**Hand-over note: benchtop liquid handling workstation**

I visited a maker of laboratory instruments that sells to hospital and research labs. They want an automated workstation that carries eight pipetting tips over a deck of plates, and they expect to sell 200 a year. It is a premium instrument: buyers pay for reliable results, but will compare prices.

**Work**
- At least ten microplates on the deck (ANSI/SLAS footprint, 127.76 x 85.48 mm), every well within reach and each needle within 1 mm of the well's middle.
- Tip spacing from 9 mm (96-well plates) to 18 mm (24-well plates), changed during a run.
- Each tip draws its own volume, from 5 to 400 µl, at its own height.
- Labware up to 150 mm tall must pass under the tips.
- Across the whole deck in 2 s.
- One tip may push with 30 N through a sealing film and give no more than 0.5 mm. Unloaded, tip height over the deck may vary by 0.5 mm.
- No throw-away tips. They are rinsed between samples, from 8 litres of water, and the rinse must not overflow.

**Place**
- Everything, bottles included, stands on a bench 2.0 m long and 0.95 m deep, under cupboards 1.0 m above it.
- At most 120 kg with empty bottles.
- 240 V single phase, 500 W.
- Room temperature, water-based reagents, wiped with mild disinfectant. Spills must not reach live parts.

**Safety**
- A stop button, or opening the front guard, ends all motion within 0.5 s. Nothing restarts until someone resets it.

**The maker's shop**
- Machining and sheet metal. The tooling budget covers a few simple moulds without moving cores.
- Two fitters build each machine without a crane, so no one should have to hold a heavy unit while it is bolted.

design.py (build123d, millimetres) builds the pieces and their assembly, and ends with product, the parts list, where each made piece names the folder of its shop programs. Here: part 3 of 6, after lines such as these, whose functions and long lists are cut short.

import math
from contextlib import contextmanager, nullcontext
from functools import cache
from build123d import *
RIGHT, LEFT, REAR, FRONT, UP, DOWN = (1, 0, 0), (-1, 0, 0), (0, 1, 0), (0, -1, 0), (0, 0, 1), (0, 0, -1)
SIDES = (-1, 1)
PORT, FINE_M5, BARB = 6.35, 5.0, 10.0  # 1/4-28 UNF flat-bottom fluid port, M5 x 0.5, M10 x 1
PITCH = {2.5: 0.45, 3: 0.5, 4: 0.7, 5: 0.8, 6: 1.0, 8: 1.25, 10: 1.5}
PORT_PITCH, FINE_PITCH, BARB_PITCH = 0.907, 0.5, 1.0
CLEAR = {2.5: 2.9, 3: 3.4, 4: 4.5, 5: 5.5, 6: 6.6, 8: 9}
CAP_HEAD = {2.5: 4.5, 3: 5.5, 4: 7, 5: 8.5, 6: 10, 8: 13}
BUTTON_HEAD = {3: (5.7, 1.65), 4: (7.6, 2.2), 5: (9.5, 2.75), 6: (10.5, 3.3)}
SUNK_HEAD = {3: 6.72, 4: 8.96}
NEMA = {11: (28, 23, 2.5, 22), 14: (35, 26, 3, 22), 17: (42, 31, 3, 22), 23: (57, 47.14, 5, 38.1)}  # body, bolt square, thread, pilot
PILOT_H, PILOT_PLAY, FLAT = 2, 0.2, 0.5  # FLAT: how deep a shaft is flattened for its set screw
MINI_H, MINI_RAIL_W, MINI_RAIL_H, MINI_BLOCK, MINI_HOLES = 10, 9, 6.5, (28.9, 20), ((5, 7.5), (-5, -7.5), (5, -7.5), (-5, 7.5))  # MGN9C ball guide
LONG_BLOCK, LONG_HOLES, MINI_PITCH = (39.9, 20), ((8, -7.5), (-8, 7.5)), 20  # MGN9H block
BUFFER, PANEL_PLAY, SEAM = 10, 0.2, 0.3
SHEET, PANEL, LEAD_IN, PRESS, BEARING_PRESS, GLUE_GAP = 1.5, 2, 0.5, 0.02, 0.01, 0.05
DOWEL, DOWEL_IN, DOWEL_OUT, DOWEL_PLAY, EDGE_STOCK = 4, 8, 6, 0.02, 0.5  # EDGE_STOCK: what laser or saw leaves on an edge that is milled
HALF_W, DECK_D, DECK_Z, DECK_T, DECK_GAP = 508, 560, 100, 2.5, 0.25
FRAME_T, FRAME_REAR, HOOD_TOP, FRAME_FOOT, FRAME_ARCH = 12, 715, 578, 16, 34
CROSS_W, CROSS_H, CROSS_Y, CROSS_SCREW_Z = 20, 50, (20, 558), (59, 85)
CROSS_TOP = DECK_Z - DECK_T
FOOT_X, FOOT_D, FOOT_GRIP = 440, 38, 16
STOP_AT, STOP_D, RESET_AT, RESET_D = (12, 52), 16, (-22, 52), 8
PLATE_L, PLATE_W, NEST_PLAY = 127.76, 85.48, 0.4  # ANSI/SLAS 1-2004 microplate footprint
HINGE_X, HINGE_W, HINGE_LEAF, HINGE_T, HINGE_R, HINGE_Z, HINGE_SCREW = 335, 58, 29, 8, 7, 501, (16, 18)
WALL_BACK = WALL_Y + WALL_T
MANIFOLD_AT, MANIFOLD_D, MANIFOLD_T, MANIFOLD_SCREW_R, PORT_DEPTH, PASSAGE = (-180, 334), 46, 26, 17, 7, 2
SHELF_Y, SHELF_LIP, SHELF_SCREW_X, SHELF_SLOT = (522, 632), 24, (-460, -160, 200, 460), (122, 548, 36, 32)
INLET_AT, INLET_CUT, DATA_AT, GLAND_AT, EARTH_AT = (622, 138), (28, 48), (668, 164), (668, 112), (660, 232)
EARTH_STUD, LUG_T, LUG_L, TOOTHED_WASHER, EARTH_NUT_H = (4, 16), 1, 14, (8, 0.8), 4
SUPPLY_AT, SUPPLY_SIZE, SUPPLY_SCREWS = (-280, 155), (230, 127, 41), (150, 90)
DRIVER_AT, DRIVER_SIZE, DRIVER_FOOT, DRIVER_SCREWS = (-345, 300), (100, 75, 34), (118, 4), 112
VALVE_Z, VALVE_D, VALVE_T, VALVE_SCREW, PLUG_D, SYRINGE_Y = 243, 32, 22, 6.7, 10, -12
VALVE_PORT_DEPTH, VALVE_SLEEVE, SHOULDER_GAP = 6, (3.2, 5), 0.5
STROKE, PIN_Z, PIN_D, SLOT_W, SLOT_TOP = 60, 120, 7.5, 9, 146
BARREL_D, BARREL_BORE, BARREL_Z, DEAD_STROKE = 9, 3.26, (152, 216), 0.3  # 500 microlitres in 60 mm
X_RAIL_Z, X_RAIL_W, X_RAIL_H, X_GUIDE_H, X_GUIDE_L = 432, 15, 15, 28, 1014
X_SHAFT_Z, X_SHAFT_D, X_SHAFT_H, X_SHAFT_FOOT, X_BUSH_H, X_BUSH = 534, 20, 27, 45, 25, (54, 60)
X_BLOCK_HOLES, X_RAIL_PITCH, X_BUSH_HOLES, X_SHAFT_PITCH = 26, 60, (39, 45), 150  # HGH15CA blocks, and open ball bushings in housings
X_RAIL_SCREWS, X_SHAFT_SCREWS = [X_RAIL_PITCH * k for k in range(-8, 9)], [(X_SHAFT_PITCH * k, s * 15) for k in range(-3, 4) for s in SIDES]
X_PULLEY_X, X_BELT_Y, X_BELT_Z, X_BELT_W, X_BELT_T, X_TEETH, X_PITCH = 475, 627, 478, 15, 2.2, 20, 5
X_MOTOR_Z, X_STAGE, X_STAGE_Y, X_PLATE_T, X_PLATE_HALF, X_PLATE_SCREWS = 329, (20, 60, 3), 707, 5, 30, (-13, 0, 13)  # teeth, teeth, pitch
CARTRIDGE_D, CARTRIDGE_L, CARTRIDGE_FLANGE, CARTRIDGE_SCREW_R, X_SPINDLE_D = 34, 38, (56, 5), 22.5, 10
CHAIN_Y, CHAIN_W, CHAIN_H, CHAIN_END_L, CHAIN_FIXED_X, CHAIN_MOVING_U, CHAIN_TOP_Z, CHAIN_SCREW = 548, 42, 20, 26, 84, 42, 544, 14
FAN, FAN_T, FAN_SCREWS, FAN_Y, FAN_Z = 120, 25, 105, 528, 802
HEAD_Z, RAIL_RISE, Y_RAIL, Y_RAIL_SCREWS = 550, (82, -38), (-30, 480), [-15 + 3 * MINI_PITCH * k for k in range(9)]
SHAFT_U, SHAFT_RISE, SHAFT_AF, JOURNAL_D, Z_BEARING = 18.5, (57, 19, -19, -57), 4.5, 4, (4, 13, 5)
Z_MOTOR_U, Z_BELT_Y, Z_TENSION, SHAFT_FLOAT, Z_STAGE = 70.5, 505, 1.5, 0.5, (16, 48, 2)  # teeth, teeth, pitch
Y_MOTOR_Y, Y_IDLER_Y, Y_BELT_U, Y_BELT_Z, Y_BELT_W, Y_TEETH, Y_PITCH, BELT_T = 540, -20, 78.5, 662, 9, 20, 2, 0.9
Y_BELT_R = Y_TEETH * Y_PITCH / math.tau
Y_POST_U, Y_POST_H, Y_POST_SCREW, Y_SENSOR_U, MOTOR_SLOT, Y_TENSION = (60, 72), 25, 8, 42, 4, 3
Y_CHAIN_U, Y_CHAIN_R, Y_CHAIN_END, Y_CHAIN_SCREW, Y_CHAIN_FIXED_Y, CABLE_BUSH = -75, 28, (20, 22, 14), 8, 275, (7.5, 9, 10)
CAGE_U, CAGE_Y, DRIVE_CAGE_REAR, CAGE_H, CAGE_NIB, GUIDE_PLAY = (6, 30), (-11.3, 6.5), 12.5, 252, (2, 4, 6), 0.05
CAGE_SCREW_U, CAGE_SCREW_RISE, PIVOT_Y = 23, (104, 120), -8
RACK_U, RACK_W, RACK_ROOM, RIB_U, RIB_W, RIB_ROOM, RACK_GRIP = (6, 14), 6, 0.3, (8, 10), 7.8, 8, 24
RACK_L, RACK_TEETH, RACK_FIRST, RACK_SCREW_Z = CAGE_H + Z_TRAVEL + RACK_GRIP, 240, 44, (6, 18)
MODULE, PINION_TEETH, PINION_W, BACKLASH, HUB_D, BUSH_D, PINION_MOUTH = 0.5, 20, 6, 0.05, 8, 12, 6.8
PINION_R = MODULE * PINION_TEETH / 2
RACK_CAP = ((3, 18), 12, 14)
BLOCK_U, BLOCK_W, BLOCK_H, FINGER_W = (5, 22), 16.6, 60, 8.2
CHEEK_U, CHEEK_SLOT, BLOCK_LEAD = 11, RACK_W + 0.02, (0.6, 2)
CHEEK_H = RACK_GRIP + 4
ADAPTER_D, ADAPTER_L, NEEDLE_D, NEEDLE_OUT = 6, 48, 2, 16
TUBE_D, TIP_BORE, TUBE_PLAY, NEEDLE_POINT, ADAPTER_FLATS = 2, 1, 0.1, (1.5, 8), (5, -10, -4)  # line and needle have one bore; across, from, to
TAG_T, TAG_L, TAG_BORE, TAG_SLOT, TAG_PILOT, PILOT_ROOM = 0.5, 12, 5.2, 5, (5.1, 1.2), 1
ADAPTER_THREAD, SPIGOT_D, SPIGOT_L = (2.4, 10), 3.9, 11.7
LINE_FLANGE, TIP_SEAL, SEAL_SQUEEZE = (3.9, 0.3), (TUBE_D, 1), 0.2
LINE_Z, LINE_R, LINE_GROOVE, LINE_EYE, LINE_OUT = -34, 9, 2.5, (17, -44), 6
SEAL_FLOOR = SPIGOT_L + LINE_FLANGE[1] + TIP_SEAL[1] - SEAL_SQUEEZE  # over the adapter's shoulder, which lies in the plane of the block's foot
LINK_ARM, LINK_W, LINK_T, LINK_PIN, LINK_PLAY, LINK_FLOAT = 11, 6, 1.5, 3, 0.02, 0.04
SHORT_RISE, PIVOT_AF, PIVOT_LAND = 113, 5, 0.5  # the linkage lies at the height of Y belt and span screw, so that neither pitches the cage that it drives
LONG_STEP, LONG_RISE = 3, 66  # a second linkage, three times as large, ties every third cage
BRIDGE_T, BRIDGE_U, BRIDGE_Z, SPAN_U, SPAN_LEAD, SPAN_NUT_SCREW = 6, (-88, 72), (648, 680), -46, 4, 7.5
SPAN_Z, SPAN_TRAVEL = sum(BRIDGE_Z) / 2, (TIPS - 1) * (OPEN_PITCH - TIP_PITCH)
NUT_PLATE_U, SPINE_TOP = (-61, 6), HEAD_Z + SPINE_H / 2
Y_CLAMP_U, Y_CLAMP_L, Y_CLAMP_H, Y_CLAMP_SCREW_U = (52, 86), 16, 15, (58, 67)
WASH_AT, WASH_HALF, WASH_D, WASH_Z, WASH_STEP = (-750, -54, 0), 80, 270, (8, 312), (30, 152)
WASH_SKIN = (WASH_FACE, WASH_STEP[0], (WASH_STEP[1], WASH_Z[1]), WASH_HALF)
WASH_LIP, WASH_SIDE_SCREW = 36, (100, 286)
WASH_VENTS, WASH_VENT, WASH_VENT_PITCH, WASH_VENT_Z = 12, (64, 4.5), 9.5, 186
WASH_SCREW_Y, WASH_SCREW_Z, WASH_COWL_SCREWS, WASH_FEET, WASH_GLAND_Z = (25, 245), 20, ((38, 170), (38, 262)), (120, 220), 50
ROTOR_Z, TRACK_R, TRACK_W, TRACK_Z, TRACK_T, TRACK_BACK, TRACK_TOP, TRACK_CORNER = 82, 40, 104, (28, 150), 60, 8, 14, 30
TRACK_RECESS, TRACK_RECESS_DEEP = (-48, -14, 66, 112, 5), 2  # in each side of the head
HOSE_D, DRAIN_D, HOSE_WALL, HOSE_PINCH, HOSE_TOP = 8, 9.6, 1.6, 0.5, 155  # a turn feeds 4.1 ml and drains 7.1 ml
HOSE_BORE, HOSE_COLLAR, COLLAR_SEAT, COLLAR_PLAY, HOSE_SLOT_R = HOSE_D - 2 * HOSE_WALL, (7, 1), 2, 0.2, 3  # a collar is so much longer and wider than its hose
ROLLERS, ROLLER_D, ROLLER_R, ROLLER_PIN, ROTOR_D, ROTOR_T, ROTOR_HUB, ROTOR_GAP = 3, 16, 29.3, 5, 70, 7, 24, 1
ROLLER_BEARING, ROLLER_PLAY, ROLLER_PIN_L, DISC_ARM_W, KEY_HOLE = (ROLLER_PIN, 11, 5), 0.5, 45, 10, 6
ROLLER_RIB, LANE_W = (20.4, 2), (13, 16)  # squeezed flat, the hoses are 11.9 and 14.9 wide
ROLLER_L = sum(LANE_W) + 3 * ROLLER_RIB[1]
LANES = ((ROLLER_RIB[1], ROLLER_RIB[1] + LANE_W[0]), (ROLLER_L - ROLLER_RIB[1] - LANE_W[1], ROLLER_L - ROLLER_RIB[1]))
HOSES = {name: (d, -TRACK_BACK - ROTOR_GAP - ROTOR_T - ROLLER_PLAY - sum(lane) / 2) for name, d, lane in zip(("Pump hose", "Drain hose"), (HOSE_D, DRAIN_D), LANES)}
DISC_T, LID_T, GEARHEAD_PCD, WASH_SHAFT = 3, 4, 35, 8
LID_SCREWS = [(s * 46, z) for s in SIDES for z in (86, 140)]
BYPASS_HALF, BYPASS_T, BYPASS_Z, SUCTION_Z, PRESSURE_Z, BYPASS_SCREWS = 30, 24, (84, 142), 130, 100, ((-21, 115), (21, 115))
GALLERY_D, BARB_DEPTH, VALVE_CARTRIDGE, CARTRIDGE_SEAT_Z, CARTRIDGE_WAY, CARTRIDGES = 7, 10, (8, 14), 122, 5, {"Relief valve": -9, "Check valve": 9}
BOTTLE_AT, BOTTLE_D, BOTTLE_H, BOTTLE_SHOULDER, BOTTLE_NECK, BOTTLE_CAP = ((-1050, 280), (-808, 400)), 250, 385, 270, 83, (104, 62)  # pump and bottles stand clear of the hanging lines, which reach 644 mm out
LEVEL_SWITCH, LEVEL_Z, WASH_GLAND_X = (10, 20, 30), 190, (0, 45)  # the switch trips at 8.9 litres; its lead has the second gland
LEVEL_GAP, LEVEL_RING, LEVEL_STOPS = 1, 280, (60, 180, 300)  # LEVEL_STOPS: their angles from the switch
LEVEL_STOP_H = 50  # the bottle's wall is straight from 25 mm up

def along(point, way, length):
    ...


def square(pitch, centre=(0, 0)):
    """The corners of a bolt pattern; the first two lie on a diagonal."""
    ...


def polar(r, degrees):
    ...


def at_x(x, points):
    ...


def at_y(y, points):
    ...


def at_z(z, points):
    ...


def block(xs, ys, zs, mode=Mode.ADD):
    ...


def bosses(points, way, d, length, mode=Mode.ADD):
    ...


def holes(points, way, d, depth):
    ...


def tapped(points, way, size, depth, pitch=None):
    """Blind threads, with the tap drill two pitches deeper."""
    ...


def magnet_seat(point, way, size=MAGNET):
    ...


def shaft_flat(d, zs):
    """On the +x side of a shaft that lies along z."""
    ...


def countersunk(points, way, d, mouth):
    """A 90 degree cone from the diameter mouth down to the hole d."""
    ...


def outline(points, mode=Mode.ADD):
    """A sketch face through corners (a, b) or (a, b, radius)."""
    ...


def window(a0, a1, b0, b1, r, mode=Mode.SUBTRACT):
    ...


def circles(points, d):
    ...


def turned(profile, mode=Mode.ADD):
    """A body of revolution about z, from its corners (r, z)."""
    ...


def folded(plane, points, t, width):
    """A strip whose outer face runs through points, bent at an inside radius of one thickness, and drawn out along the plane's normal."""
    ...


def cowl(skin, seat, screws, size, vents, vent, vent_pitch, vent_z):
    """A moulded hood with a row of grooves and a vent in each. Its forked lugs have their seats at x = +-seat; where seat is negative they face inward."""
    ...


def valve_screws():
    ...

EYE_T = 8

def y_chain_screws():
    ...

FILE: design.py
def make_pinion():
    """About the middle of its teeth; a tooth is centred on +x, and the shaft enters by the countersunk end."""
    base, tip, root = PINION_R * math.cos(math.radians(20)), PINION_R + MODULE, PINION_R - 1.25 * MODULE
    involute = lambda r: math.degrees(math.tan(math.acos(base / r)) - math.acos(base / r))
    half = lambda r: math.degrees((math.pi * MODULE / 2 - BACKLASH) / (2 * PINION_R)) + involute(PINION_R) - involute(r)
    with BuildPart() as part:
        with BuildSketch(mode=Mode.PRIVATE) as tooth:
            with BuildLine():
                for s in SIDES:
                    Line(polar(root - 0.2, s * half(base)), polar(base, s * half(base)))
                    ThreePointArc(*[polar(r, s * half(r)) for r in (base, PINION_R + MODULE / 5, tip)])
                ThreePointArc(polar(tip, -half(tip)), (tip, 0), polar(tip, half(tip)))
                Line(polar(root - 0.2, -half(base)), polar(root - 0.2, half(base)))
            make_face()
        with BuildSketch():
            Circle(root)
            with PolarLocations(0, PINION_TEETH):
                add(tooth.sketch)
        extrude(amount=PINION_W / 2, both=True)
        bosses([(0, 0, CAGE_Y[0] + 0.2)], UP, HUB_D, CAGE_Y[1] - CAGE_Y[0] - 0.4)
        with BuildSketch():
            Rectangle(SHAFT_AF + GUIDE_PLAY, SHAFT_AF + GUIDE_PLAY)
        extrude(amount=-CAGE_Y[0], both=True, mode=Mode.SUBTRACT)
        countersunk([(0, 0, CAGE_Y[0] + 0.2)], UP, SHAFT_AF - 0.5, PINION_MOUTH)
    return part.part


def make_pinion_bush():
    """Knurled outside, so that it stays in the cage."""
    r, bore, length = (BUSH_D + 2 * PRESS) / 2, (HUB_D + GUIDE_PLAY) / 2, -CAGE_Y[0] - PINION_W / 2 - 0.1
    with BuildPart() as part:
        turned([(bore, 0), (r, 0), (r, length - LEAD_IN), (r - 0.3, length), (bore, length)])
    return part.part


def make_rack_cap():
    us, w, h = RACK_CAP
    with BuildPart() as part:
        with BuildSketch():
            window(*us, -w / 2, w / 2, 2, Mode.ADD)
        extrude(amount=h)
        holes([(sum(RACK_U) / 2, 0, h)], DOWN, CLEAR[3], h)
        holes([(sum(RACK_U) / 2, 0, h)], DOWN, 6.2, 4)
    return part.part


def bevelled(width, top):
    """A tip block's section (y, z), with lead-ins for the neighbours that pass it."""
    (inset, rise), half = BLOCK_LEAD, width / 2
    right = [(half - inset, -BLOCK_H), (half, rise - BLOCK_H), (half, top - rise), (half - inset, top)]
    return [*right, *[(-y, z) for y, z in right[::-1]]]


def line_path(start, end):
    """The tip line's way in its block, as (u, z): in level, round one bend, and down the tip's axis."""
    with BuildLine() as path:
        FilletPolyline((start, LINE_Z), (0, LINE_Z), (0, end), radius=LINE_R)
    return path.wire()


LINE_BED, LINE_WAY = line_path(*LINE_EYE), line_path(BLOCK_U[1] + LINE_OUT, SPIGOT_L - BLOCK_H)


def make_tip_block():
    """About the tip's axis, at the top of the cheek, whose groove centres it on the rack; the finger reaches in to the line of the tips.
    It stays dry: the line is threaded through two eyes, and lies between them in a groove in its side. A slot in its foot keeps the tag from turning."""
    (inner, outer), f, seat = BLOCK_U, FINGER_W / 2, TAG_T - BLOCK_H
    with BuildPart() as part:
        with BuildSketch(Plane.YZ.offset(inner)):
            outline(bevelled(BLOCK_W, 0))
        extrude(amount=outer - inner)
        block((inner, CHEEK_U), (-BLOCK_W, BLOCK_W), (-CHEEK_H, 0), Mode.SUBTRACT)
        with BuildSketch(Plane.YZ.offset(-f)):
            outline(bevelled(FINGER_W, -CHEEK_H))
        extrude(amount=inner + f)
        with BuildSketch(Plane.YZ.offset(CHEEK_U)):
            SlotCenterToCenter(2 * RACK_GRIP, CHEEK_SLOT, rotation=90)
        extrude(amount=RACK_U[1] - CHEEK_U, mode=Mode.SUBTRACT)
        holes([(outer, 0, z - RACK_GRIP) for z in RACK_SCREW_Z], LEFT, CLEAR[3], outer - RACK_U[1])
        with BuildSketch(Plane.XZ.offset(-LINE_GROOVE / 2)):
            add(Face(LINE_BED.offset_2d(LINE_GROOVE / 2)))
        extrude(amount=BLOCK_W, mode=Mode.SUBTRACT)
        holes([(outer, 0, LINE_Z)], LEFT, TUBE_D + TUBE_PLAY, outer - LINE_EYE[0])
        block((-f, inner), (-f, f), (-BLOCK_H, seat), Mode.SUBTRACT)
        block((inner, outer), (-TAG_SLOT / 2, TAG_SLOT / 2), (-BLOCK_H, seat), Mode.SUBTRACT)
        holes([(0, 0, seat)], UP, TAG_BORE, PILOT_ROOM)
        tapped([(0, 0, seat)], UP, 5, SEAL_FLOOR - TAG_T - 2 * PITCH[5])
        holes([(0, 0, seat)], UP, TUBE_D + TUBE_PLAY, LINE_EYE[1] - seat)
    return part.part


def make_tip_adapter():
    """About its shoulder, which is bare and clamps the tag that its pilot centres. The spigot's end presses the line's flange against an O-ring.
    The washable needle runs right through, and is welded at both ends; the nose's taper would take a disposable tip where the deck has a stripper chute."""
    r, bore, neck, (pilot, pilot_l) = ADAPTER_D / 2, (NEEDLE_D + TUBE_PLAY) / 2, SPIGOT_D / 2, TAG_PILOT
    (low, high), (across, *flats) = ADAPTER_THREAD, ADAPTER_FLATS
    with BuildPart() as part:
        turned([(bore, SPIGOT_L), (neck, SPIGOT_L), (neck, high), (2.5, high - 0.5), (2.5, low), (neck, low), (neck, pilot_l), (pilot / 2, pilot_l), (pilot / 2, 0),
                (r, 0), (r, 8 - ADAPTER_L), (r - 0.4, 8 - ADAPTER_L), (r - 0.8, -ADAPTER_L), (bore, -ADAPTER_L)])
        for s in SIDES:
            block((-r, r), (s * across / 2, s * r), flats, Mode.SUBTRACT)
    return part.part


def make_needle():
    """About the adapter's nose. Its upper end meets the line bore to bore, so that the sample stands in one smooth passage."""
    r, bore, (point, taper), top = NEEDLE_D / 2, TIP_BORE / 2, NEEDLE_POINT, ADAPTER_L + SPIGOT_L
    with BuildPart() as part:
        turned([(bore, top), (r, top), (r, taper - NEEDLE_OUT), (point / 2, -NEEDLE_OUT), (bore, -NEEDLE_OUT)])
    return part.part


def link(pins):
    with BuildPart() as part:
        with BuildSketch():
            with Locations(((pins[0] + pins[-1]) / 2, 0)):
                SlotCenterToCenter(pins[-1] - pins[0], LINK_W)
            circles([(x, 0) for x in pins], LINK_PIN)
        extrude(amount=LINK_T / 2, both=True)
    return part.part


def make_span_link():
    return link((-LINK_ARM, 0, LINK_ARM))


def make_end_link():
    return link((0, LINK_ARM))


def make_long_link():
    return link((-LONG_STEP * LINK_ARM, 0, LONG_STEP * LINK_ARM))


def make_long_end_link():
    return link((0, LONG_STEP * LINK_ARM))


LINK_STACK = LINK_T + LINK_FLOAT


def make_pivot_pin():
    """About the line of the tips; a socket turns it into a cage by its hexagon, and the round lands of left and right pins hold the linkage between them. Its cone finds the links' holes."""
    r, land, face = (LINK_PIN - LINK_PLAY) / 2, PIVOT_AF / 2 - 0.1, CAGE_U[0]
    with BuildPart() as part:
        turned([(0, -5), (0.5, -5), (r, -2.5), (r, LINK_STACK), (land, LINK_STACK), (land, face), (1.15, face), (1.15, face + 1), (1.5, face + 1), (1.5, face + 6.8), (1.1, face + 7.2), (0, face + 7.2)])
        with BuildSketch(Plane.XY.offset(face)):
            RegularPolygon(PIVOT_AF / 2, 6, major_radius=False)
        extrude(amount=LINK_STACK + PIVOT_LAND - face)
    return part.part


def make_link_pin():
    r, groove, clip = (LINK_PIN - LINK_PLAY) / 2, 1.15, LINK_STACK + 0.65
    with BuildPart() as part:
        turned([(0, -LINK_STACK - 1), (2.5, -LINK_STACK - 1), (2.5, -LINK_STACK), (r, -LINK_STACK), (r, LINK_STACK), (groove, LINK_STACK), (groove, clip), (r, clip), (r, clip + 0.7), (r - 0.3, clip + 1), (0, clip + 1)])
    return part.part


def bridge_screws(side):
    return [(side * CAGE_SCREW_U, HEAD_Z + z) for z in CAGE_SCREW_RISE]


def span_motor_screws():
    return square(NEMA[11][1], (SPAN_U, SPAN_Z))[:2]


def y_clamp_screws():
    return [(u, BRIDGE_Z[0] + Y_CLAMP_H / 2) for u in Y_CLAMP_SCREW_U]


def bridge_chain_screws():
    return [(u, SPAN_Z) for u, _ in y_chain_screws()]


def make_head_bridge():
    """On the rear cage: it carries the span motor and the Y chain's end at the left and the Y belt's clamp at the right."""
    with BuildPart() as part:
        with BuildSketch(Plane.XZ):
            window(*BRIDGE_U, *BRIDGE_Z, 1, Mode.ADD)
            circles([(SPAN_U, SPAN_Z)], NEMA[11][3] + PILOT_PLAY)
            circles(span_motor_screws(), CLEAR[2.5])
            circles(bridge_screws(1) + y_clamp_screws() + bridge_chain_screws(), CLEAR[3])
            circles([(Y_CHAIN_U, SPAN_Z)], CABLE_BUSH[1])
        extrude(amount=-BRIDGE_T)
        magnet_seat((Y_SENSOR_U, BRIDGE_T, SPAN_Z), FRONT)
    return part.part


def span_nut_screws():
    return [(SPAN_U + s * SPAN_NUT_SCREW, SPAN_Z) for s in SIDES]


def make_nut_plate():
    """On the front cage; with the span wide open it meets a buffer of its own."""
    with BuildPart() as part:
        with BuildSketch(Plane.XZ):
            window(*NUT_PLATE_U, *BRIDGE_Z, 1, Mode.ADD)
            circles([(SPAN_U, SPAN_Z)], 9)
            circles(span_nut_screws(), CLEAR[2.5])
            circles(bridge_screws(-1), CLEAR[3])
        extrude(amount=BRIDGE_T)
    return part.part


def make_y_belt_clamp():
    """The belt's lower run slides in from the right, and its teeth lie in the grooves."""
    mouth, roof = Y_BELT_U - Y_BELT_W / 2 - 0.5, Y_BELT_Z - Y_BELT_R
    with BuildPart() as part:
        block(Y_CLAMP_U, (-Y_CLAMP_L, 0), (BRIDGE_Z[0], BRIDGE_Z[0] + Y_CLAMP_H))
        block((mouth, Y_CLAMP_U[1]), (-Y_CLAMP_L, 0), (roof - BELT_T, roof), Mode.SUBTRACT)
        holes([(mouth, -k * Y_PITCH, roof + 0.2) for k in range(1, 8)], RIGHT, 1.1, Y_CLAMP_U[1] - mouth)
        holes(at_y(0, y_clamp_screws()), FRONT, 4, 8)
    return part.part


# Wash pump

def gearhead_screws():
    return [(x, ROTOR_Z + z) for x, z in (polar(GEARHEAD_PCD / 2, a) for a in (45, 135, 225, 315))]


def make_wash_chassis():
    half, low = WASH_HALF - SHEET, WASH_Z[0]
    with BuildPart() as part:
        folded(Plane.YZ.offset(-half), [(0, WASH_STEP[1] - SEAM), (0, low), (WASH_D, low), (WASH_D, WASH_Z[1] - 2 * SHEET - 1)], PANEL, 2 * half)
        for s in SIDES:
            block((s * half, s * (half - 2 * PANEL - 1)), (8, WASH_D - 8), (low, low + PANEL), Mode.SUBTRACT)
            folded(Plane.XZ.offset(10 - WASH_D), [(s * (half - 10), low), (s * half, low), (s * half, low + 22)], PANEL, WASH_D - 20)
            holes([(s * half, y, WASH_SCREW_Z + 2) for y in WASH_SCREW_Y], (-s, 0, 0), 4.2, PANEL)
        holes([(0, 0, ROTOR_Z)], REAR, 25.2, PANEL)
        holes(at_y(0, gearhead_screws()), REAR, CLEAR[4], PANEL)
        holes([(x, WASH_D, WASH_GLAND_Z) for x in WASH_GLAND_X], FRONT, 12 + PANEL_PLAY, PANEL)
        holes(at_y(WASH_D, BYPASS_SCREWS), FRONT, CLEAR[4], PANEL)
    return part.part


CARTRIDGE_SEAT = VALVE_CARTRIDGE[0] - 0.1


def make_bypass_block():
    """About its face on the pump's rear wall. Suction and pressure line pass through it. Between them one cartridge relieves the pump at 1.5 bar, and one lets the syringes draw past it when it stands."""
    y, low = BYPASS_T / 2, BYPASS_Z[0]
    lines, shafts = [(y, SUCTION_Z), (y, PRESSURE_Z)], [(x, y, low) for x in CARTRIDGES.values()]
    with BuildPart() as part:
        block((-BYPASS_HALF, BYPASS_HALF), (0, BYPASS_T), BYPASS_Z)
        holes(at_x(-BYPASS_HALF, lines), RIGHT, GALLERY_D, 2 * BYPASS_HALF)
        for s in SIDES:
            tapped(at_x(s * BYPASS_HALF, lines), (-s, 0, 0), BARB, BARB_DEPTH, BARB_PITCH)
        tapped(shafts, UP, BARB, BARB_DEPTH, BARB_PITCH)
        holes(shafts, UP, CARTRIDGE_SEAT, CARTRIDGE_SEAT_Z - low)
        holes(shafts, UP, CARTRIDGE_WAY, SUCTION_Z - low)
        holes(at_y(0, BYPASS_SCREWS), REAR, CLEAR[4], BYPASS_T)
    return part.part


WASH_SIDE_SCREWS = [*[(y, WASH_SCREW_Z + 2) for y in WASH_SCREW_Y], *WASH_COWL_SCREWS]


def make_wash_cover():
    """The left side and the top, with a lip that the right side is screwed to."""
    (low, high), (step_y, step_z), lip = WASH_Z, WASH_STEP, WASH_HALF - SHEET
    with BuildPart() as part:
        folded(Plane.XZ.offset(-WASH_D), [(-WASH_HALF, low), (-WASH_HALF, high), (lip, high), (lip, high - WASH_LIP)], SHEET, WASH_D)
        block((-WASH_HALF, WASH_HALF), (0, step_y + SEAM), (step_z - SEAM, high), Mode.SUBTRACT)
        block((lip - 2 * SHEET - 1, lip), (WASH_D - PANEL - 1, WASH_D), (high - WASH_LIP, high), Mode.SUBTRACT)
        holes(at_x(-WASH_HALF, WASH_SIDE_SCREWS), RIGHT, CLEAR[3], SHEET)
        holes(at_x(lip, [WASH_SIDE_SCREW]), LEFT, CLEAR[3], SHEET)
    return part.part


def make_wash_side():
    (low, high), (step_y, step_z) = WASH_Z, WASH_STEP
    with BuildPart() as part:
        with BuildSketch(Plane.YZ):
            outline([(0, low, 1), (WASH_D, low, 1), (WASH_D, high, 1), (step_y + SEAM, high, 1), (step_y + SEAM, step_z - SEAM), (0, step_z - SEAM, 1)])
            circles([*WASH_SIDE_SCREWS, WASH_SIDE_SCREW], CLEAR[3])
        extrude(amount=-SHEET)
    return part.part


def make_wash_cowl():
    with BuildPart() as part:
        cowl(WASH_SKIN, WASH_HALF - SHEET, WASH_COWL_SCREWS, 3, WASH_VENTS, WASH_VENT, WASH_VENT_PITCH, WASH_VENT_Z)
    return part.part


ROLLER_AT = [polar(ROLLER_R, k * 360 / ROLLERS - 90) for k in range(ROLLERS)]
ROTOR_H, ROTOR_SET_Z = ROTOR_T + ROLLER_L + 2 * ROLLER_PLAY, ROTOR_T + 6


def pump_head_face():
    outline([(-TRACK_W / 2, TRACK_Z[1], 3), (-TRACK_W / 2, TRACK_Z[0], TRACK_CORNER), (TRACK_W / 2, TRACK_Z[0], TRACK_CORNER), (TRACK_W / 2, TRACK_Z[1], 3)])


def hose_slot(side, d, y):
    """As (x0, x1, y0, y1), open to the front."""
    return side * TRACK_R, side * (TRACK_R - d + HOSE_PINCH), -TRACK_T - 2 * HOSE_SLOT_R, y + d / 2


def collar_seat(side, d, y):
    x, (half_l, half_w) = side * (TRACK_R - d / 2), ((d + more + COLLAR_PLAY) / 2 for more in HOSE_COLLAR)
    return x - half_l, x + half_l, y - half_w, y + half_w


def make_pump_track():
    """The rollers squeeze two hoses against its round wall. Their ends pass through two stepped slots in its top, where each collar drops into a seat over its own lane; a hole between them takes the key for the rotor's set screw."""
    roof = TRACK_Z[1] - TRACK_TOP
    with BuildPart() as part:
        with BuildSketch(Plane.XZ):
            pump_head_face()
        extrude(amount=TRACK_T)
        with BuildSketch(Plane.XZ.offset(TRACK_T)):
            with Locations((0, ROTOR_Z)):
                Circle(TRACK_R)
            outline([(-TRACK_R, ROTOR_Z), (TRACK_R, ROTOR_Z), (TRACK_R, roof, 7), (-TRACK_R, roof, 7)])
        extrude(amount=TRACK_BACK - TRACK_T, mode=Mode.SUBTRACT)
        for room, r, deep in ((hose_slot, HOSE_SLOT_R, TRACK_TOP + 8), (collar_seat, 2, COLLAR_SEAT)):
            with BuildSketch(Plane.XY.offset(TRACK_Z[1])):
                for s in SIDES:
                    for hose in HOSES.values():
                        window(*room(s, *hose), r, Mode.ADD)
            extrude(amount=-deep, mode=Mode.SUBTRACT)
        for s in SIDES:
            with BuildSketch(Plane.YZ.offset(s * TRACK_W / 2)):
                window(*TRACK_RECESS, Mode.ADD)
            extrude(amount=-s * TRACK_RECESS_DEEP, mode=Mode.SUBTRACT)
        holes([(0, -TRACK_BACK - ROTOR_GAP - ROTOR_SET_Z, TRACK_Z[1])], DOWN, KEY_HOLE, TRACK_TOP)
        holes([(0, 0, ROTOR_Z)], FRONT, 12, TRACK_BACK)
        holes(at_y(0, gearhead_screws()), FRONT, CLEAR[4], TRACK_BACK)
        countersunk(at_y(-TRACK_BACK, gearhead_screws()), REAR, CLEAR[4], SUNK_HEAD[4])
        tapped(at_y(-TRACK_T, LID_SCREWS), REAR, 4, 10)
    return part.part


def make_pump_lid():
    with BuildPart() as part:
        with BuildSketch(Plane.XZ):
            pump_head_face()
            circles(LID_SCREWS, CLEAR[4])
        extrude(amount=LID_T)
    return part.part


def make_pump_rotor():
    """About its rear face."""
    r, hub = ROTOR_D / 2, ROTOR_HUB / 2
    with BuildPart() as part:
        turned([(0, 0), (r, 0), (r, ROTOR_T), (hub, ROTOR_T), (hub, ROTOR_H), (0, ROTOR_H)])
        holes([(0, 0, 0)], UP, WASH_SHAFT, 18)
        holes(at_z(0, ROLLER_AT), UP, ROLLER_PIN - PRESS, ROTOR_T)
        holes([(0, hub, ROTOR_SET_Z)], FRONT, 4, hub)
        tapped([(0, 0, ROTOR_H)], DOWN, 4, 7)
    return part.part


def make_rotor_disc():
    """Three arms, between which a hose is fed in behind the rollers while the rotor is turned by hand."""
    with BuildPart() as part:
        with BuildSketch():
            Circle(ROTOR_HUB / 2)
            with PolarLocations(ROLLER_R / 2, ROLLERS, start_angle=-90):
                SlotCenterToCenter(ROLLER_R, DISC_ARM_W)
            circles(ROLLER_AT, ROLLER_PIN + 0.1)
            circles([(0, 0)], CLEAR[4])
        extrude(amount=DISC_T)
    return part.part


def make_pump_roller():
    """A sealed 685 bearing sits in each end. Each hose runs in a lane of its own, between ribs that pass 0.5 mm from the track; the lanes leave it 2.7 mm for two walls of 1.6."""
    _, bearing, deep = ROLLER_BEARING
    r, rib, seat, waist, end = ROLLER_D / 2, ROLLER_RIB[0] / 2, (bearing - BEARING_PRESS) / 2, bearing / 2 - 1, ROLLER_L
    lanes = [corner for a, b in LANES for corner in ((rib, a), (r, a), (r, b), (rib, b))]
    with BuildPart() as part:
        turned([(seat + 0.3, 0), (rib - LEAD_IN, 0), (rib, LEAD_IN), *lanes, (rib, end - LEAD_IN), (rib - LEAD_IN, end), (seat + 0.3, end), (seat, end - 0.3), (seat, end - deep), (waist, end - deep),
                (waist, deep), (seat, deep), (seat, 0.3)])
    return part.part


def make_level_stand():
    """About the waste bottle's axis: a ring on the bench, in which the bottle stands, and a tab that holds the level switch beside it. Three stops, folded up from the ring's inner edge, keep the bottle's wall at the switch."""
    r, (t, w, h) = BOTTLE_D / 2 + LEVEL_GAP, LEVEL_SWITCH
    back = r + t + SHEET
    with BuildPart() as part:
        with BuildSketch():
            Circle(LEVEL_RING / 2)
            Circle(r, mode=Mode.SUBTRACT)
            with PolarLocations(r, len(LEVEL_STOPS), start_angle=LEVEL_STOPS[0]):
                Rectangle(4 * SHEET, w + 2 * SHEET, mode=Mode.SUBTRACT)  # room for the bend, with a relief on either side
        extrude(amount=SHEET)
        for x, y in (polar(1, angle) for angle in LEVEL_STOPS):
            folded(Plane((0, 0, 0), (x, y, 0), (y, -x, 0)).offset(-w / 2), [(r + 8, 0), (r, 0), (r, LEVEL_STOP_H)], SHEET, w)
        block((back - 2 * SHEET, LEVEL_RING), (-r, r), (0, SHEET), Mode.SUBTRACT)
        folded(Plane.XZ.offset(-w / 2), [(r + 2, 0), (back, 0), (back, LEVEL_Z + h / 2)], SHEET, w)
    return part.part


# Bought parts, to their catalogue sizes; balls, windings, seals and belt teeth are left out

def shank(d, length):
    end = 0.12 * d
    return [(0, -length), (d / 2 - end, -length), (d / 2, end - length)]


def socket(top, across_flats, deep):
    with BuildSketch(Plane.XY.offset(top)) as key:
        RegularPolygon(across_flats / 2, 6, major_radius=False)
    extrude(key.sketch, -deep, mode=Mode.SUBTRACT)


def screw(standard, d, length):
    key = {2.5: 2, 3: 2.5, 4: 3, 5: 4, 6: 5, 8: 6}[d]
    with BuildPart() as part:
        if standard == "ISO4762":
            r = CAP_HEAD[d] / 2
            turned([*shank(d, length), (d / 2, 0), (r, 0), (r, 0.9 * d), (r - 0.1 * d, d), (0, d)])
            socket(d, key, 0.55 * d)
        elif standard == "ISO7380":
            head, h = BUTTON_HEAD[d]
            with BuildSketch(Plane.XZ):
                with BuildLine():
                    Polyline((0.2 * head, h), (0, h), *shank(d, length), (d / 2, 0), (head / 2, 0), (head / 2, 0.15 * h))
                    RadiusArc((head / 2, 0.15 * h), (0.2 * head, h), -0.7 * head)
                make_face()
            revolve(axis=Axis.Z)
            socket(h, 0.62 * d, 0.6 * h)
        elif standard == "ISO10642":
            turned([*shank(d, length), (d / 2, (d - SUNK_HEAD[d]) / 2), (SUNK_HEAD[d] / 2, 0), (0, 0)])
            socket(0, 0.62 * d, 0.44 * d)
        else:
            turned([*shank(d, length), (d / 2, 0), (0, 0)])
            socket(0, d / 2, 0.4 * d)
    return part.part


def ring(bore, d, z0, z1):
    with BuildPart() as part:
        turned([(bore / 2, z0), (d / 2, z0), (d / 2, z1), (bore / 2, z1)])
    return part.part


def bearing_ring(sizes, outer):
    bore, d, width = sizes
    split = bore + 0.32 * (d - bore)
    return ring(split + 0.04, d, 0, width) if outer else ring(bore, split, 0, width)


def dowel(d, length):
    with BuildPart() as part:
        turned([(0, 0), (0.4 * d, 0), (d / 2, d / 10), (d / 2, length - d / 10), (0.4 * d, length), (0, length)])
    return part.part


def make_pull_dowel():
    length = DOWEL_IN + FRAME_T
    with BuildPart() as part:
        turned([(0, 0), (0.4 * DOWEL, 0), (DOWEL / 2, DOWEL / 10), (DOWEL / 2, length), (0, length)])
        holes([(0, 0, length)], DOWN, 3, 6)
    return part.part


def lock_nut(d, across_flats, h):
    with BuildPart() as part:
        with BuildSketch():
            RegularPolygon(across_flats / 2, 6, major_radius=False)
            Circle(d / 2, mode=Mode.SUBTRACT)
        extrude(amount=h)
    return part.part


def make_e_clip():
    with BuildPart() as part:
        with BuildSketch():
            Circle(3)
            Circle(1.15, mode=Mode.SUBTRACT)
            outline([(0, -0.97), (1, -0.97), (3, -1.6), (3, 1.6), (1, 0.97), (0, 0.97)], Mode.SUBTRACT)
        extrude(amount=0.6)
    return part.part


def spacer(d, across_flats, length):
    """Hexagon spacer: a stud below z = 0, a tapped hole at the top."""
    with BuildPart() as part:
        with BuildSketch():
            RegularPolygon(across_flats / 2, 6, major_radius=False)
        extrude(amount=length)
        bosses([(0, 0, 0)], DOWN, d, 6)
        holes([(0, 0, length)], DOWN, d, min(length - 2, 10))
    return part.part


def solid_of(profile):
    with BuildPart() as part:
        turned(profile)
    return part.part


def make_foot():
    return solid_of([(0, 0), (FOOT_D / 2, 0), (FOOT_D / 2, 5), (9, 12), (9, 20), (5, 20), (5, CROSS_TOP - CROSS_H + FOOT_GRIP), (0, CROSS_TOP - CROSS_H + FOOT_GRIP)])


def button(d, head, h):
    return solid_of([(0, -22), (d / 2 - 1, -22), (d / 2 - 1, -14), (d / 2, -14), (d / 2, 0), (head / 2, 0), (head / 2, h, 0.4 * h), (0, h)])


def make_data_socket():
    with BuildPart() as part:
        turned([(0, -18), (STOP_D / 2, -18), (STOP_D / 2, 0), (11, 0), (11, 3), (0, 3)])
        block((-4.2, 4.2), (-3.9, 3.9), (-6, 3), Mode.SUBTRACT)  # USB type B
    return part.part

def make_gland():
    with BuildPart() as part:
        turned([(3.3, -8), (6, -8), (6, 5.5), (8.35, 5.5), (8.35, 17), (6, 22), (3.3, 22)])
        with BuildSketch():
            RegularPolygon(7.5, 6, major_radius=False)
            Circle(3.3, mode=Mode.SUBTRACT)
        extrude(amount=3.5)
    return part.part


def make_grommet():
    return solid_of([(5, -1.5), (9, -1.5), (9, 0), (7, 0), (7, SHEET), (9, SHEET), (9, SHEET + 1.5), (5, SHEET + 1.5)])


def make_deck_seal():
    """Fills the rebate behind the deck, between rear cross member and wall"""
    with BuildPart() as part:
        block((-HALF_W, HALF_W), (DECK_D - DECK_GAP, WALL_BACK), (CROSS_TOP, DECK_Z))
    return part.part


def make_shelf_grommet():
    w, d = SHELF_SLOT[2:]
    with BuildPart() as part:
        for z, t, lip in ((0, 1.5, 2), (-SHEET, SHEET, 0), (-SHEET - 1.5, 1.5, 2)):
            with BuildSketch(Plane.XY.offset(z)):
                RectangleRounded(w + 2 * lip, d + 2 * lip, 8 + lip)
                RectangleRounded(w - 3, d - 3, 6.5, mode=Mode.SUBTRACT)
            extrude(amount=t)
    return part.part


def make_earth_nut():
    d, t = TOOTHED_WASHER
    with BuildPart() as part:
        bosses([(0, 0, 0)], UP, d, t)
        with Locations((0, 0, t)):
            add(lock_nut(EARTH_STUD[0], 7, EARTH_NUT_H - t))
        holes([(0, 0, 0)], UP, EARTH_STUD[0] + 0.3, t)
    return part.part


def ring_terminal(bore, d, length, t):
    with BuildPart() as part:
        with BuildSketch():
            Circle(d / 2)
            Rectangle(length, 4, align=(Align.MIN, Align.CENTER))
            Circle(bore / 2, mode=Mode.SUBTRACT)
        extrude(amount=t)
    return part.part


def make_mains_inlet():
    w, h = INLET_CUT
    with BuildPart() as part:
        with BuildSketch():
            RectangleRounded(48, h + 6, 4)
            circles([(s * 20, 0) for s in SIDES], CLEAR[3])
        extrude(amount=3)
        block((0.2 - w / 2, w / 2 - 0.2), (0.2 - h / 2, h / 2 - 0.2), (-48, 0))
        with BuildSketch(Plane.XY.offset(3)):
            outline([(-12, 21), (12, 21), (12, 9), (7.5, 5), (-7.5, 5), (-12, 9)])  # IEC 60320 C14
        extrude(amount=-16, mode=Mode.SUBTRACT)
        block((-9, 9), (-20, -8), (3, 6))
    return part.part


def case(size):
    """A unit in a folded case, about the middle of the face that is screwed down."""
    with BuildPart(mode=Mode.PRIVATE) as part:
        with BuildSketch():
            RectangleRounded(*size[:2], 1.5)
        extrude(amount=size[2])
        block((size[0] / 2 - 12, size[0] / 2), (4 - size[1] / 2, size[1] / 2 - 4), (size[2] - 14, size[2]), Mode.SUBTRACT)
        with Locations((-8, 0, size[2])), GridLocations(9, 0, int(size[0] / 14), 1):
            Box(3, size[1] - 24, 4, mode=Mode.SUBTRACT)
    return part.part


def make_power_supply():
    with BuildPart() as part:
        add(case(SUPPLY_SIZE))
        holes(at_z(0, square(SUPPLY_SCREWS)), UP, 4, 5)
    return part.part


def make_x_driver():
    length, t = DRIVER_FOOT
    with BuildPart() as part:
        add(case(DRIVER_SIZE))
        block((-length / 2, length / 2), (-DRIVER_SIZE[1] / 2, DRIVER_SIZE[1] / 2), (0, t))
        holes([(s * DRIVER_SCREWS / 2, 0, 0) for s in SIDES], UP, CLEAR[4], t)
    return part.part


def make_fan():
    # The impeller is drawn as one with its frame and guard
    with BuildPart() as part:
        with BuildSketch():
            RectangleRounded(FAN, FAN, 7)
            Circle(FAN / 2 - 2, mode=Mode.SUBTRACT)
            circles(square(FAN_SCREWS), CLEAR[4])
            Circle(21)
        extrude(amount=FAN_T)
        with PolarLocations(FAN / 3 - 1, 7), Locations((0, 0, FAN_T / 2)):
            Box(FAN / 3, 24, 1.5, rotation=(35, 0, 0))
        with BuildSketch(Plane.XY.offset(FAN_T)) as guard:
            for r in (51, 42, 33):
                Circle(r)
                Circle(r - 2, mode=Mode.SUBTRACT)
            for angle in (0, 90):
                Rectangle(FAN - 2, 4, rotation=angle)
        extrude(guard.sketch, -2)
    return part.part


def motor_case(length, shaft, deep, nema=None, round_d=None, screws=(), thread=3, pilot=22):
    """About the middle of the mounting face, with the shaft along +z; inside is the room of the rotor."""
    size = round_d
    with BuildPart() as part:
        with BuildSketch():
            if nema:
                size, bolts, thread, pilot = NEMA[nema]
                screws = square(bolts)
                chamfer(Rectangle(size, size).vertices(), size / 11)
            else:
                Circle(size / 2)
        extrude(amount=-length)
        bosses([(0, 0, 0)], UP, pilot, PILOT_H)
        holes(at_z(0, screws), DOWN, thread, deep)
        holes([(0, 0, PILOT_H)], DOWN, shaft + 0.1, 14)
        holes([(0, 0, -10)], DOWN, size / 2 + 0.1, length - 16)
    return part.part


def motor_rotor(length, shaft, size, reach, flat=0, collar=0):
    with BuildPart() as part:
        turned([(0, 6.05 - length), (size / 4, 6.05 - length), (size / 4, -10.05), (shaft / 2, -10.05), (shaft / 2, reach - 0.3), (shaft / 2 - 0.3, reach), (0, reach)])
        if flat:
            shaft_flat(shaft, (reach - flat, reach))
        if collar:
            bosses([(0, 0, reach)], DOWN, 8, collar)
    return part.part


def lead_nut(bore, flange, body, length, screw_r, thread):
    """About the face of the flange that is screwed down; length is negative where the body lies beyond that face."""
    with BuildPart() as part:
        bosses([(0, 0, 0)], UP, flange, 3.5)
        bosses([(0, 0, 0)], UP if length > 0 else DOWN, body, abs(length))
        holes([(0, 0, -20)], UP, bore + 0.06, 40)
        holes([(s * screw_r, 0, 0) for s in SIDES], UP, thread, 3.5)
    return part.part


SET_Z = 4.5  # a pulley's set screw, beyond its flange


def pulley(teeth, pitch, belt_w, bore, hub, set_screw=0, flanged=True):
    """About the middle of the belt, drawn to its pitch circle; the hub is toward -z and its set screw toward +x."""
    r, half = teeth * pitch / math.tau, belt_w / 2 + 0.5
    with BuildPart() as part:
        with BuildSketch():
            Circle(r)
            if set_screw:
                with PolarLocations(r, teeth):
                    Rectangle(0.8 * pitch, 0.45 * pitch, mode=Mode.SUBTRACT)
        extrude(amount=half, both=True)
        for s in SIDES:
            bosses([(0, 0, s * half)], (0, 0, s), 2 * r + 3.6 if flanged else hub, 1)
        if set_screw:
            bosses([(0, 0, -half - 1)], DOWN, hub, SET_Z + 3)
            holes([(0, 0, -half - 1 - SET_Z + 1)], RIGHT, set_screw, hub)
        holes([(0, 0, -30)], UP, bore, 60)
    return part.part


def belt(r0, r1, apart, width, t):
    """Round two wheels, at the origin and along +x, with its teeth left undrawn."""
    lean = math.degrees(math.acos((r0 - r1) / apart))
    with BuildPart() as part:
        with BuildSketch():
            for grow, mode in ((t, Mode.ADD), (0, Mode.SUBTRACT)):
                (ax, ay), (bx, by) = polar(r0 + grow, lean), polar(r1 + grow, lean)
                with BuildLine():
                    Line((ax, ay), (apart + bx, by))
                    ThreePointArc((apart + bx, by), (apart + r1 + grow, 0), (apart + bx, -by))
                    Line((apart + bx, -by), (ax, -ay))
                    ThreePointArc((ax, -ay), (-r0 - grow, 0), (ax, ay))
                make_face(mode=mode)
        extrude(amount=width / 2, both=True)
    return part.part


def stage_belt(stage, apart, width, t):
    small, large, pitch = stage
    return belt(small * pitch / math.tau, large * pitch / math.tau, apart, width, t)


def rail_section(w, h, play, mode):
    with Locations((0, h / 2)):
        Rectangle(w + 2 * play, h + 2 * play, mode=mode)
    with Locations(*[(s * w / 2, 0.7 * h) for s in SIDES]):
        Circle(w / 10 - play, mode=Mode.SUBTRACT if mode == Mode.ADD else Mode.ADD)


def row(first, pitch, length):
    """Holes at an even pitch, about the middle of a length."""
    return [first + k * pitch for k in range(int((length / 2 - first) / pitch) + 1)]


def guide_rail(w, h, length, screws, size, sunk):
    """Along x, about the middle of its underside."""
    with BuildPart() as part:
        with BuildSketch(Plane.YZ):
            rail_section(w, h, 0, Mode.ADD)
        extrude(amount=length / 2, both=True)
        holes([(x, 0, h) for x in screws], DOWN, CLEAR[size], h)
        holes([(x, 0, h) for x in screws], DOWN, CAP_HEAD[size] + 0.5, sunk)
    return part.part


def guide_block(w, h, size, low, top, screws, thread, deep):
    with BuildPart() as part:
        with BuildSketch(Plane.YZ):
            window(-size[1] / 2, size[1] / 2, low, top, 0.5, Mode.ADD)
            rail_section(w, h, 0.02, Mode.SUBTRACT)
        extrude(amount=size[0] / 2, both=True)
        holes(at_z(top, screws), DOWN, thread, deep)
    return part.part


def o_ring(bore, cord):
    return Torus((bore + cord) / 2, cord / 2)


def make_x_shaft():
    """Hardened shaft on its support rail."""
    half = X_SHAFT_FOOT / 2
    with BuildPart() as part:
        with BuildSketch(Plane.YZ):
            outline([(-half, 0), (half, 0), (half, 5), (8, 5), (4, 12), (4, X_SHAFT_H), (-4, X_SHAFT_H), (-4, 12), (-8, 5), (-half, 5)])
            with Locations((0, X_SHAFT_H)):
                Circle(X_SHAFT_D / 2)
        extrude(amount=X_GUIDE_L / 2, both=True)
        holes(at_z(0, X_SHAFT_SCREWS), UP, CLEAR[5], 5)
    return part.part


def make_x_bush():
    """Pulled toward its opening it keeps half of its 4000 N rating; the arm asks 300 N."""
    xs, half = [s * X_BUSH[0] / 2 for s in SIDES], X_BUSH[1] / 2
    with BuildPart() as part:
        block(xs, (-half, half), (11, X_SHAFT_H + X_BUSH_H))
        block(xs, (-6, 6), (11, X_SHAFT_H), Mode.SUBTRACT)
        holes([(xs[0], 0, X_SHAFT_H)], RIGHT, X_SHAFT_D + 0.04, X_BUSH[0])
        holes(at_z(X_SHAFT_H + X_BUSH_H, square(X_BUSH_HOLES)), DOWN, 8, 18)
    return part.part


def chain_end(length, w, h, screw):
    block((-length / 2, length / 2), (-w / 2, w / 2), (-h / 2, h / 2))
    block((-length, length), (3 - screw, screw - 3), (2 - h / 2, h / 2 - 2), Mode.SUBTRACT)
    holes([(0, s * screw, -h / 2) for s in SIDES], UP, 3, h)


def make_chain_end():
    with BuildPart() as part:
        chain_end(CHAIN_END_L, CHAIN_W, CHAIN_H, CHAIN_SCREW)
    return part.part


Y_CHAIN_FACE = [(Y_CHAIN_END[0] / 2, s * Y_CHAIN_SCREW, 0) for s in SIDES]


def make_cable_bush():
    bore, body, flange = (d / 2 for d in CABLE_BUSH)
    return solid_of([(bore, -BRIDGE_T), (body, -BRIDGE_T), (body, 0), (flange, 0), (flange, 1), (bore, 1)])


def make_y_chain_end():
    """It is screwed down, or on by its end face."""
    with BuildPart() as part:
        chain_end(*Y_CHAIN_END, Y_CHAIN_SCREW)
        holes(Y_CHAIN_FACE, LEFT, 3, 7)
    return part.part


def hinge_leaf(rise):
    """About the hinge's axis; the upper leaf has the outer knuckles and the pin."""
    half, middle = HINGE_W / 2, HINGE_W / 4
    with BuildPart() as part:
        with BuildSketch(Plane.XZ):
            outline([(-half, rise * 3), (half, rise * 3), (half, rise * HINGE_LEAF, 10), (-half, rise * HINGE_LEAF, 10)])
        extrude(amount=-HINGE_T)
        bosses([(-half, 0, 0)], RIGHT, 2 * HINGE_R, HINGE_W)
        screws = [(s * HINGE_SCREW[0], 0, rise * HINGE_SCREW[1]) for s in SIDES]
        if rise > 0:
            holes([(-middle - 0.05, 0, 0)], RIGHT, 2 * HINGE_R + 3.4, 2 * middle + 0.1)
            bosses([(-half, 0, 0)], RIGHT, 6, HINGE_W)
            holes(screws, REAR, CLEAR[4], HINGE_T)
            countersunk(screws, REAR, CLEAR[4], SUNK_HEAD[4])
        else:
            for s in SIDES:
                holes([(s * middle, 0, 0)], (s, 0, 0), 2 * HINGE_R + 3.4, half)
            holes([(-half, 0, 0)], RIGHT, 6, HINGE_W)
            holes(screws, REAR, 4, HINGE_T)
    return part.part


VALVE_STUB = VALVE_D / 2 + 7
VALVE_PORT_Z = -SYRINGE_Y


def make_valve():
    """About its back face: supply at the left, tip line at the right, a plugged port on top and the syringe below. The stubs are its fittings."""
    r, centre = VALVE_D / 2, (0, 0, VALVE_PORT_Z)
    with BuildPart() as part:
        turned([(0, 0), (r, 0), (r, VALVE_T, 2), (0, VALVE_T)])
        for way in (LEFT, RIGHT, REAR):
            bosses([centre], way, 8, VALVE_STUB)
        for way in (LEFT, RIGHT, FRONT):
            holes([centre], way, PASSAGE, VALVE_STUB)
        holes([along(centre, FRONT, r)], REAR, PORT, VALVE_PORT_DEPTH)
        holes([(0, 0, 0)], UP, PLUG_D + 0.04, VALVE_T - 4)
        holes([(x, z - VALVE_Z, 0) for x, z in valve_screws()], UP, VALVE_SLEEVE[1], VALVE_T)
    return part.part


def make_valve_plug():
    """A T passage. At 0 the tip is shut off, at 90 the wash pump primes syringe and tip, at 180 the syringe works the tip, and at 270 the pump flushes the tip alone."""
    with BuildPart() as part:
        bosses([(0, 0, 0.05)], UP, PLUG_D, VALVE_T - 4.1)
        with BuildSketch():
            Circle(2)
            with Locations((2.5, 0)):
                Rectangle(2, 4, mode=Mode.SUBTRACT)
        extrude(amount=6.5, mode=Mode.SUBTRACT)
        for way in (LEFT, FRONT, REAR):
            holes([along((0, 0, VALVE_PORT_Z), way, -PASSAGE / 2)], way, PASSAGE - 0.4, PLUG_D)
    return part.part


def make_syringe_barrel():
    """About the mouth of the valve's port. Its PTFE nose seals on the port's floor, and its shoulder stands clear."""
    low, high = (z - VALVE_Z + VALVE_D / 2 for z in BARREL_Z)
    r, bore, floor, nose = BARREL_D / 2, BARREL_BORE / 2, VALVE_PORT_DEPTH, VALVE_PORT_DEPTH - 1.5
    return solid_of([(0.5, floor), (2.5, floor), (2.5, nose), (PORT / 2, nose), (PORT / 2, -SHOULDER_GAP), (r + 0.5, -SHOULDER_GAP), (r + 0.5, high), (r, high), (r, low), (bore, low), (bore, high), (0.5, high)])


def make_syringe_plunger():
    """About its eye."""
    with BuildPart() as part:
        block((-EYE_T / 2, EYE_T / 2), (-EYE_T / 2, EYE_T / 2), (-5, 8))
        bosses([(0, 0, 8)], UP, BARREL_BORE - 0.04, BARREL_Z[1] - DEAD_STROKE - PIN_Z - 8)
        holes([(0, -EYE_T / 2, 0)], REAR, CLEAR[3], EYE_T)
    return part.part


FITTING_L, BARB_L = 10, 18


def make_tube_fitting():
    """Its nut presses the ferrule on the port's flat floor."""
    floor = -PORT_DEPTH - 2 * PORT_PITCH
    return solid_of([(1, floor), (2.5, floor), (2.5, 1 - PORT_DEPTH), (PORT / 2, 1 - PORT_DEPTH), (PORT / 2, 0.3), (4, 0.3), (4, FITTING_L, 1), (1, FITTING_L)])


def hexagon_stud(across_flats):
    """The M10 x 1 end of a hose connector or plug."""
    turned([(0, -8), (BARB / 2, -8), (BARB / 2, 0), (across_flats / 2 - 0.2, 0), (across_flats / 2 - 0.2, 1), (0, 1)])
    with BuildSketch(Plane.XY.offset(1)) as head:
        RegularPolygon(across_flats / 2, 6, major_radius=False)
    extrude(head.sketch, 4)


def make_port_plug():
    with BuildPart() as part:
        hexagon_stud(14)
    return part.part


def hose_barb(d):
    # The nut that clamps the hose on the barb is drawn as one with it
    barb = d / 2 - HOSE_WALL
    with BuildPart() as part:
        hexagon_stud(d + 6)
        turned([(0, 5), (d / 2 + 1.5, 5), (d / 2 + 1.5, 7), (d / 2 + 2.8, 7), (d / 2 + 2.8, BARB_L, 1), (d / 2, BARB_L), (d / 2, 9), (barb, 9), (barb, BARB_L), (0, BARB_L)])
        holes([(0, 0, -8)], UP, 2 * barb - 1.2, BARB_L + 8)
    return part.part


def valve_cartridge():
    """About the end that lies on its seat; ball and spring are inside."""
    d, length = VALVE_CARTRIDGE
    return solid_of([(0, -3), (2, -3), (2, 0), (d / 2 - LEAD_IN, 0), (d / 2, -LEAD_IN), (d / 2, -length), (2, -length), (2, 3 - length), (0, 3 - length)])


def pump_hose(d):
    """About the rotor's axis; its two collars lie in their seats on the track and keep the rollers from drawing it through."""
    r, rise, bore = TRACK_R - d / 2, HOSE_TOP - ROTOR_Z, d / 2 - HOSE_WALL
    with BuildPart() as part:
        with BuildLine(Plane.XZ) as path:
            Line((-r, rise), (-r, 0))
            ThreePointArc((-r, 0), (0, -r), (r, 0))
            Line((r, 0), (r, rise))
        with BuildSketch(Plane((-r, 0, rise))):
            Circle(d / 2)
            Circle(bore, mode=Mode.SUBTRACT)
        sweep(path=path.wire())
        with BuildSketch(Plane.XY.offset(rise)):
            with Locations(*[(s * r, 0) for s in SIDES]):
                RectangleRounded(*[d + more for more in HOSE_COLLAR], 2)
                Circle(bore, mode=Mode.SUBTRACT)
        extrude(amount=TRACK_Z[1] - COLLAR_SEAT - HOSE_TOP)
    return part.part


def make_tip_line():
    """The end of the line that lies in the tip block, with the flange that is formed on it once it is threaded through."""
    with BuildPart() as part:
        with BuildSketch(Plane.XY.offset(SPIGOT_L - BLOCK_H)):
            Circle(LINE_FLANGE[0] / 2)
            Circle(TIP_BORE / 2, mode=Mode.SUBTRACT)
        extrude(amount=LINE_FLANGE[1])
        with BuildSketch(Plane.YZ.offset(BLOCK_U[1] + LINE_OUT)), Locations((0, LINE_Z)):
            Circle(TUBE_D / 2)
            Circle(TIP_BORE / 2, mode=Mode.SUBTRACT)
        sweep(path=Plane.XZ * LINE_WAY)
    return part.part


def make_bottle():
    def wall(t):
        r, neck = BOTTLE_D / 2 - t, BOTTLE_NECK / 2 - 2 * t
        return [(0, t), (r, t, 25 - t), (r, BOTTLE_SHOULDER + 10, 45 - t), (neck, BOTTLE_H - BOTTLE_CAP[1] - t, 10 + t), (neck, BOTTLE_H)]
    return solid_of([*wall(0), *wall(2)[::-1]])


CAP_PORT_X, CAP_PORT_H = 14, 16


def make_bottle_cap():
    """About the bottle's rim; the third port is an open vent."""
    d, h = BOTTLE_CAP
    with BuildPart() as part:
        turned([(0, 0), (BOTTLE_NECK / 2, 0), (BOTTLE_NECK / 2, 10 - h), (d / 2, 10 - h), (d / 2, -8, 3), (d / 2 - 14, -6), (d / 2 - 14, 8, 3), (0, 8)])
        with Locations((0, 0, 10 - h)), PolarLocations(d / 2, 24):
            Cylinder(2.5, h - 22, align=(Align.CENTER, Align.CENTER, Align.MIN), mode=Mode.SUBTRACT)
        ports = [polar(CAP_PORT_X, angle) for angle in (0, 90, 180)]
        bosses(at_z(8, ports), UP, 8, CAP_PORT_H - 8)
        holes(at_z(0, ports), UP, HOSE_BORE, CAP_PORT_H)
    return part.part


def make_level_switch():
    """About the bottle's axis, at the height where it trips."""
    r, (t, w, h) = BOTTLE_D / 2 + LEVEL_GAP, LEVEL_SWITCH
    with BuildPart() as part:
        block((r, r + t), (-w / 2, w / 2), (-h / 2, h / 2))
    return part.part


def make_trough():
    """Four V-bottom reservoirs on an ANSI/SLAS footprint."""
    h, pitch, wall = 76, 35, 1.5
    with BuildPart() as part:
        with BuildSketch():
            RectangleRounded(PLATE_L, PLATE_W, 3.2)
        extrude(amount=3)
        block((-50, 50), (-wall, wall), (3, 40))
        for inset, mode in ((0, Mode.ADD), (wall, Mode.SUBTRACT)):
            with BuildSketch(Plane.XZ):
                for k in range(4):
                    x, half = (k - 1.5) * pitch, pitch / 2 - inset
                    outline([(x - half, h), (x - half, 38), (x - 4, 18 + inset), (x + 4, 18 + inset), (x + half, 38), (x + half, h)])
            extrude(amount=PLATE_W / 2 - inset, both=True, mode=mode)
        with BuildSketch(Plane.XY.offset(h - 24)):
            RectangleRounded(4 * pitch + 8, PLATE_W + 8, 4)
            Rectangle(4 * pitch - wall, PLATE_W - wall, mode=Mode.SUBTRACT)
        extrude(amount=3)
    return part.part


# The list of pieces

ALU, ALU_SHEET, PROFILE, STAINLESS, TURNED_STEEL, ACETAL = "aluminium 6061-T6", "aluminium 5052-H32", "aluminium 6063-T6", "stainless steel 304", "stainless steel 303", "acetal (POM)"
WHITE, BLACK, BARE, ANODISED, DARK = "#dfe1e6 paint", "#18181b paint", "aluminium", "#18181b anodised", "#151517 plastic"
pieces, shapes = {}, {}


def made(material, finish, *names, **more):
    for name in names:
        folder = name.lower().replace(" ", "_")
        pieces[name], shapes[name] = {"folder": folder, "material": material, "finish": finish, **more}, globals()["make_" + folder]


def bought(name, sold_as, shape, finish=None, material=None, **more):
    pieces[name], shapes[name] = {"bought": sold_as, **({"finish": finish, "material": material} if finish else {}), **more}, shape


def threads(points, way, d, length, pitch=None, male=False):
    return [{"male": male, "d": d, "pitch": pitch or PITCH[d], "from": list(p), "to": list(along(p, way, length))} for p in points]


def stud(d, length, pitch=None, way=DOWN, start=(0, 0, 0)):
    return threads([start], way, d, length, pitch, True)


def motor(name, sold_as, grams, length, shaft, reach, flat=0, collar=0, steel="steel C45", **case_sizes):
    size, bolts, thread, _ = NEMA.get(case_sizes.get("nema"), (case_sizes.get("round_d"), 0, case_sizes.get("thread", 3), 0))
    screws, deep = case_sizes.get("screws") or square(bolts), 4.5 if bolts and thread < 4 else 2 * thread + 1
    bought(name, sold_as, lambda: motor_case(length, shaft, deep, **case_sizes), "blackened steel", "steel DC01", grams=grams[0], threads=threads(at_z(0, screws), DOWN, thread, deep))
    bought(name + " rotor", sold_as, lambda: motor_rotor(length, shaft, size, reach, flat, collar), "steel", steel, grams=grams[1])


def mini_guide(name, sold_with, length, first_hole, *blocks):
    """Each kind of block is its name, its size, one of its screws and its grams."""
    sold_as = f"ball guide MGN9 x {length} with {sold_with}"
    bought(f"{name} rail", sold_as, lambda: guide_rail(MINI_RAIL_W, MINI_RAIL_H, length, row(first_hole, MINI_PITCH, length), 3, 3.5), "steel", "stainless steel 420")
    for kind, size, hole, grams in blocks:
        pattern = square((2 * hole[0], 2 * hole[1]))
        bought(f"{name} {kind}", sold_as, lambda size=size, pattern=pattern: guide_block(MINI_RAIL_W, MINI_RAIL_H, size, 2, MINI_H, pattern, 3, 3), "steel", "stainless steel 420", grams=grams,
               threads=threads(at_z(MINI_H, pattern), DOWN, 3, 3))


def buffer(name, d, h, size, length):
    bought(name, f"rubber buffer {d} x {h} with M{size} stud", lambda: solid_of([(0, -length), (size / 2, -length), (size / 2, 0), (d / 2, 0), (d / 2, h), (0, h)]),
           "black rubber", "rubber", threads=stud(size, length))


PULLEYS = {"X pulley": (X_TEETH, X_PITCH, X_BELT_W, X_SPINDLE_D, 22, 4), "X motor pulley": (X_STAGE[0], X_STAGE[2], 9, 8, 20, 4), "X large pulley": (X_STAGE[1], X_STAGE[2], 9, X_SPINDLE_D, 22, 4),
           "Y pulley": (Y_TEETH, Y_PITCH, Y_BELT_W, 5, 14, 3), "Z motor pulley": (Z_STAGE[0], Z_STAGE[2], 6, 5, 13, 3), "Z shaft pulley": (Z_STAGE[1], Z_STAGE[2], 6, JOURNAL_D, 14, 3)}
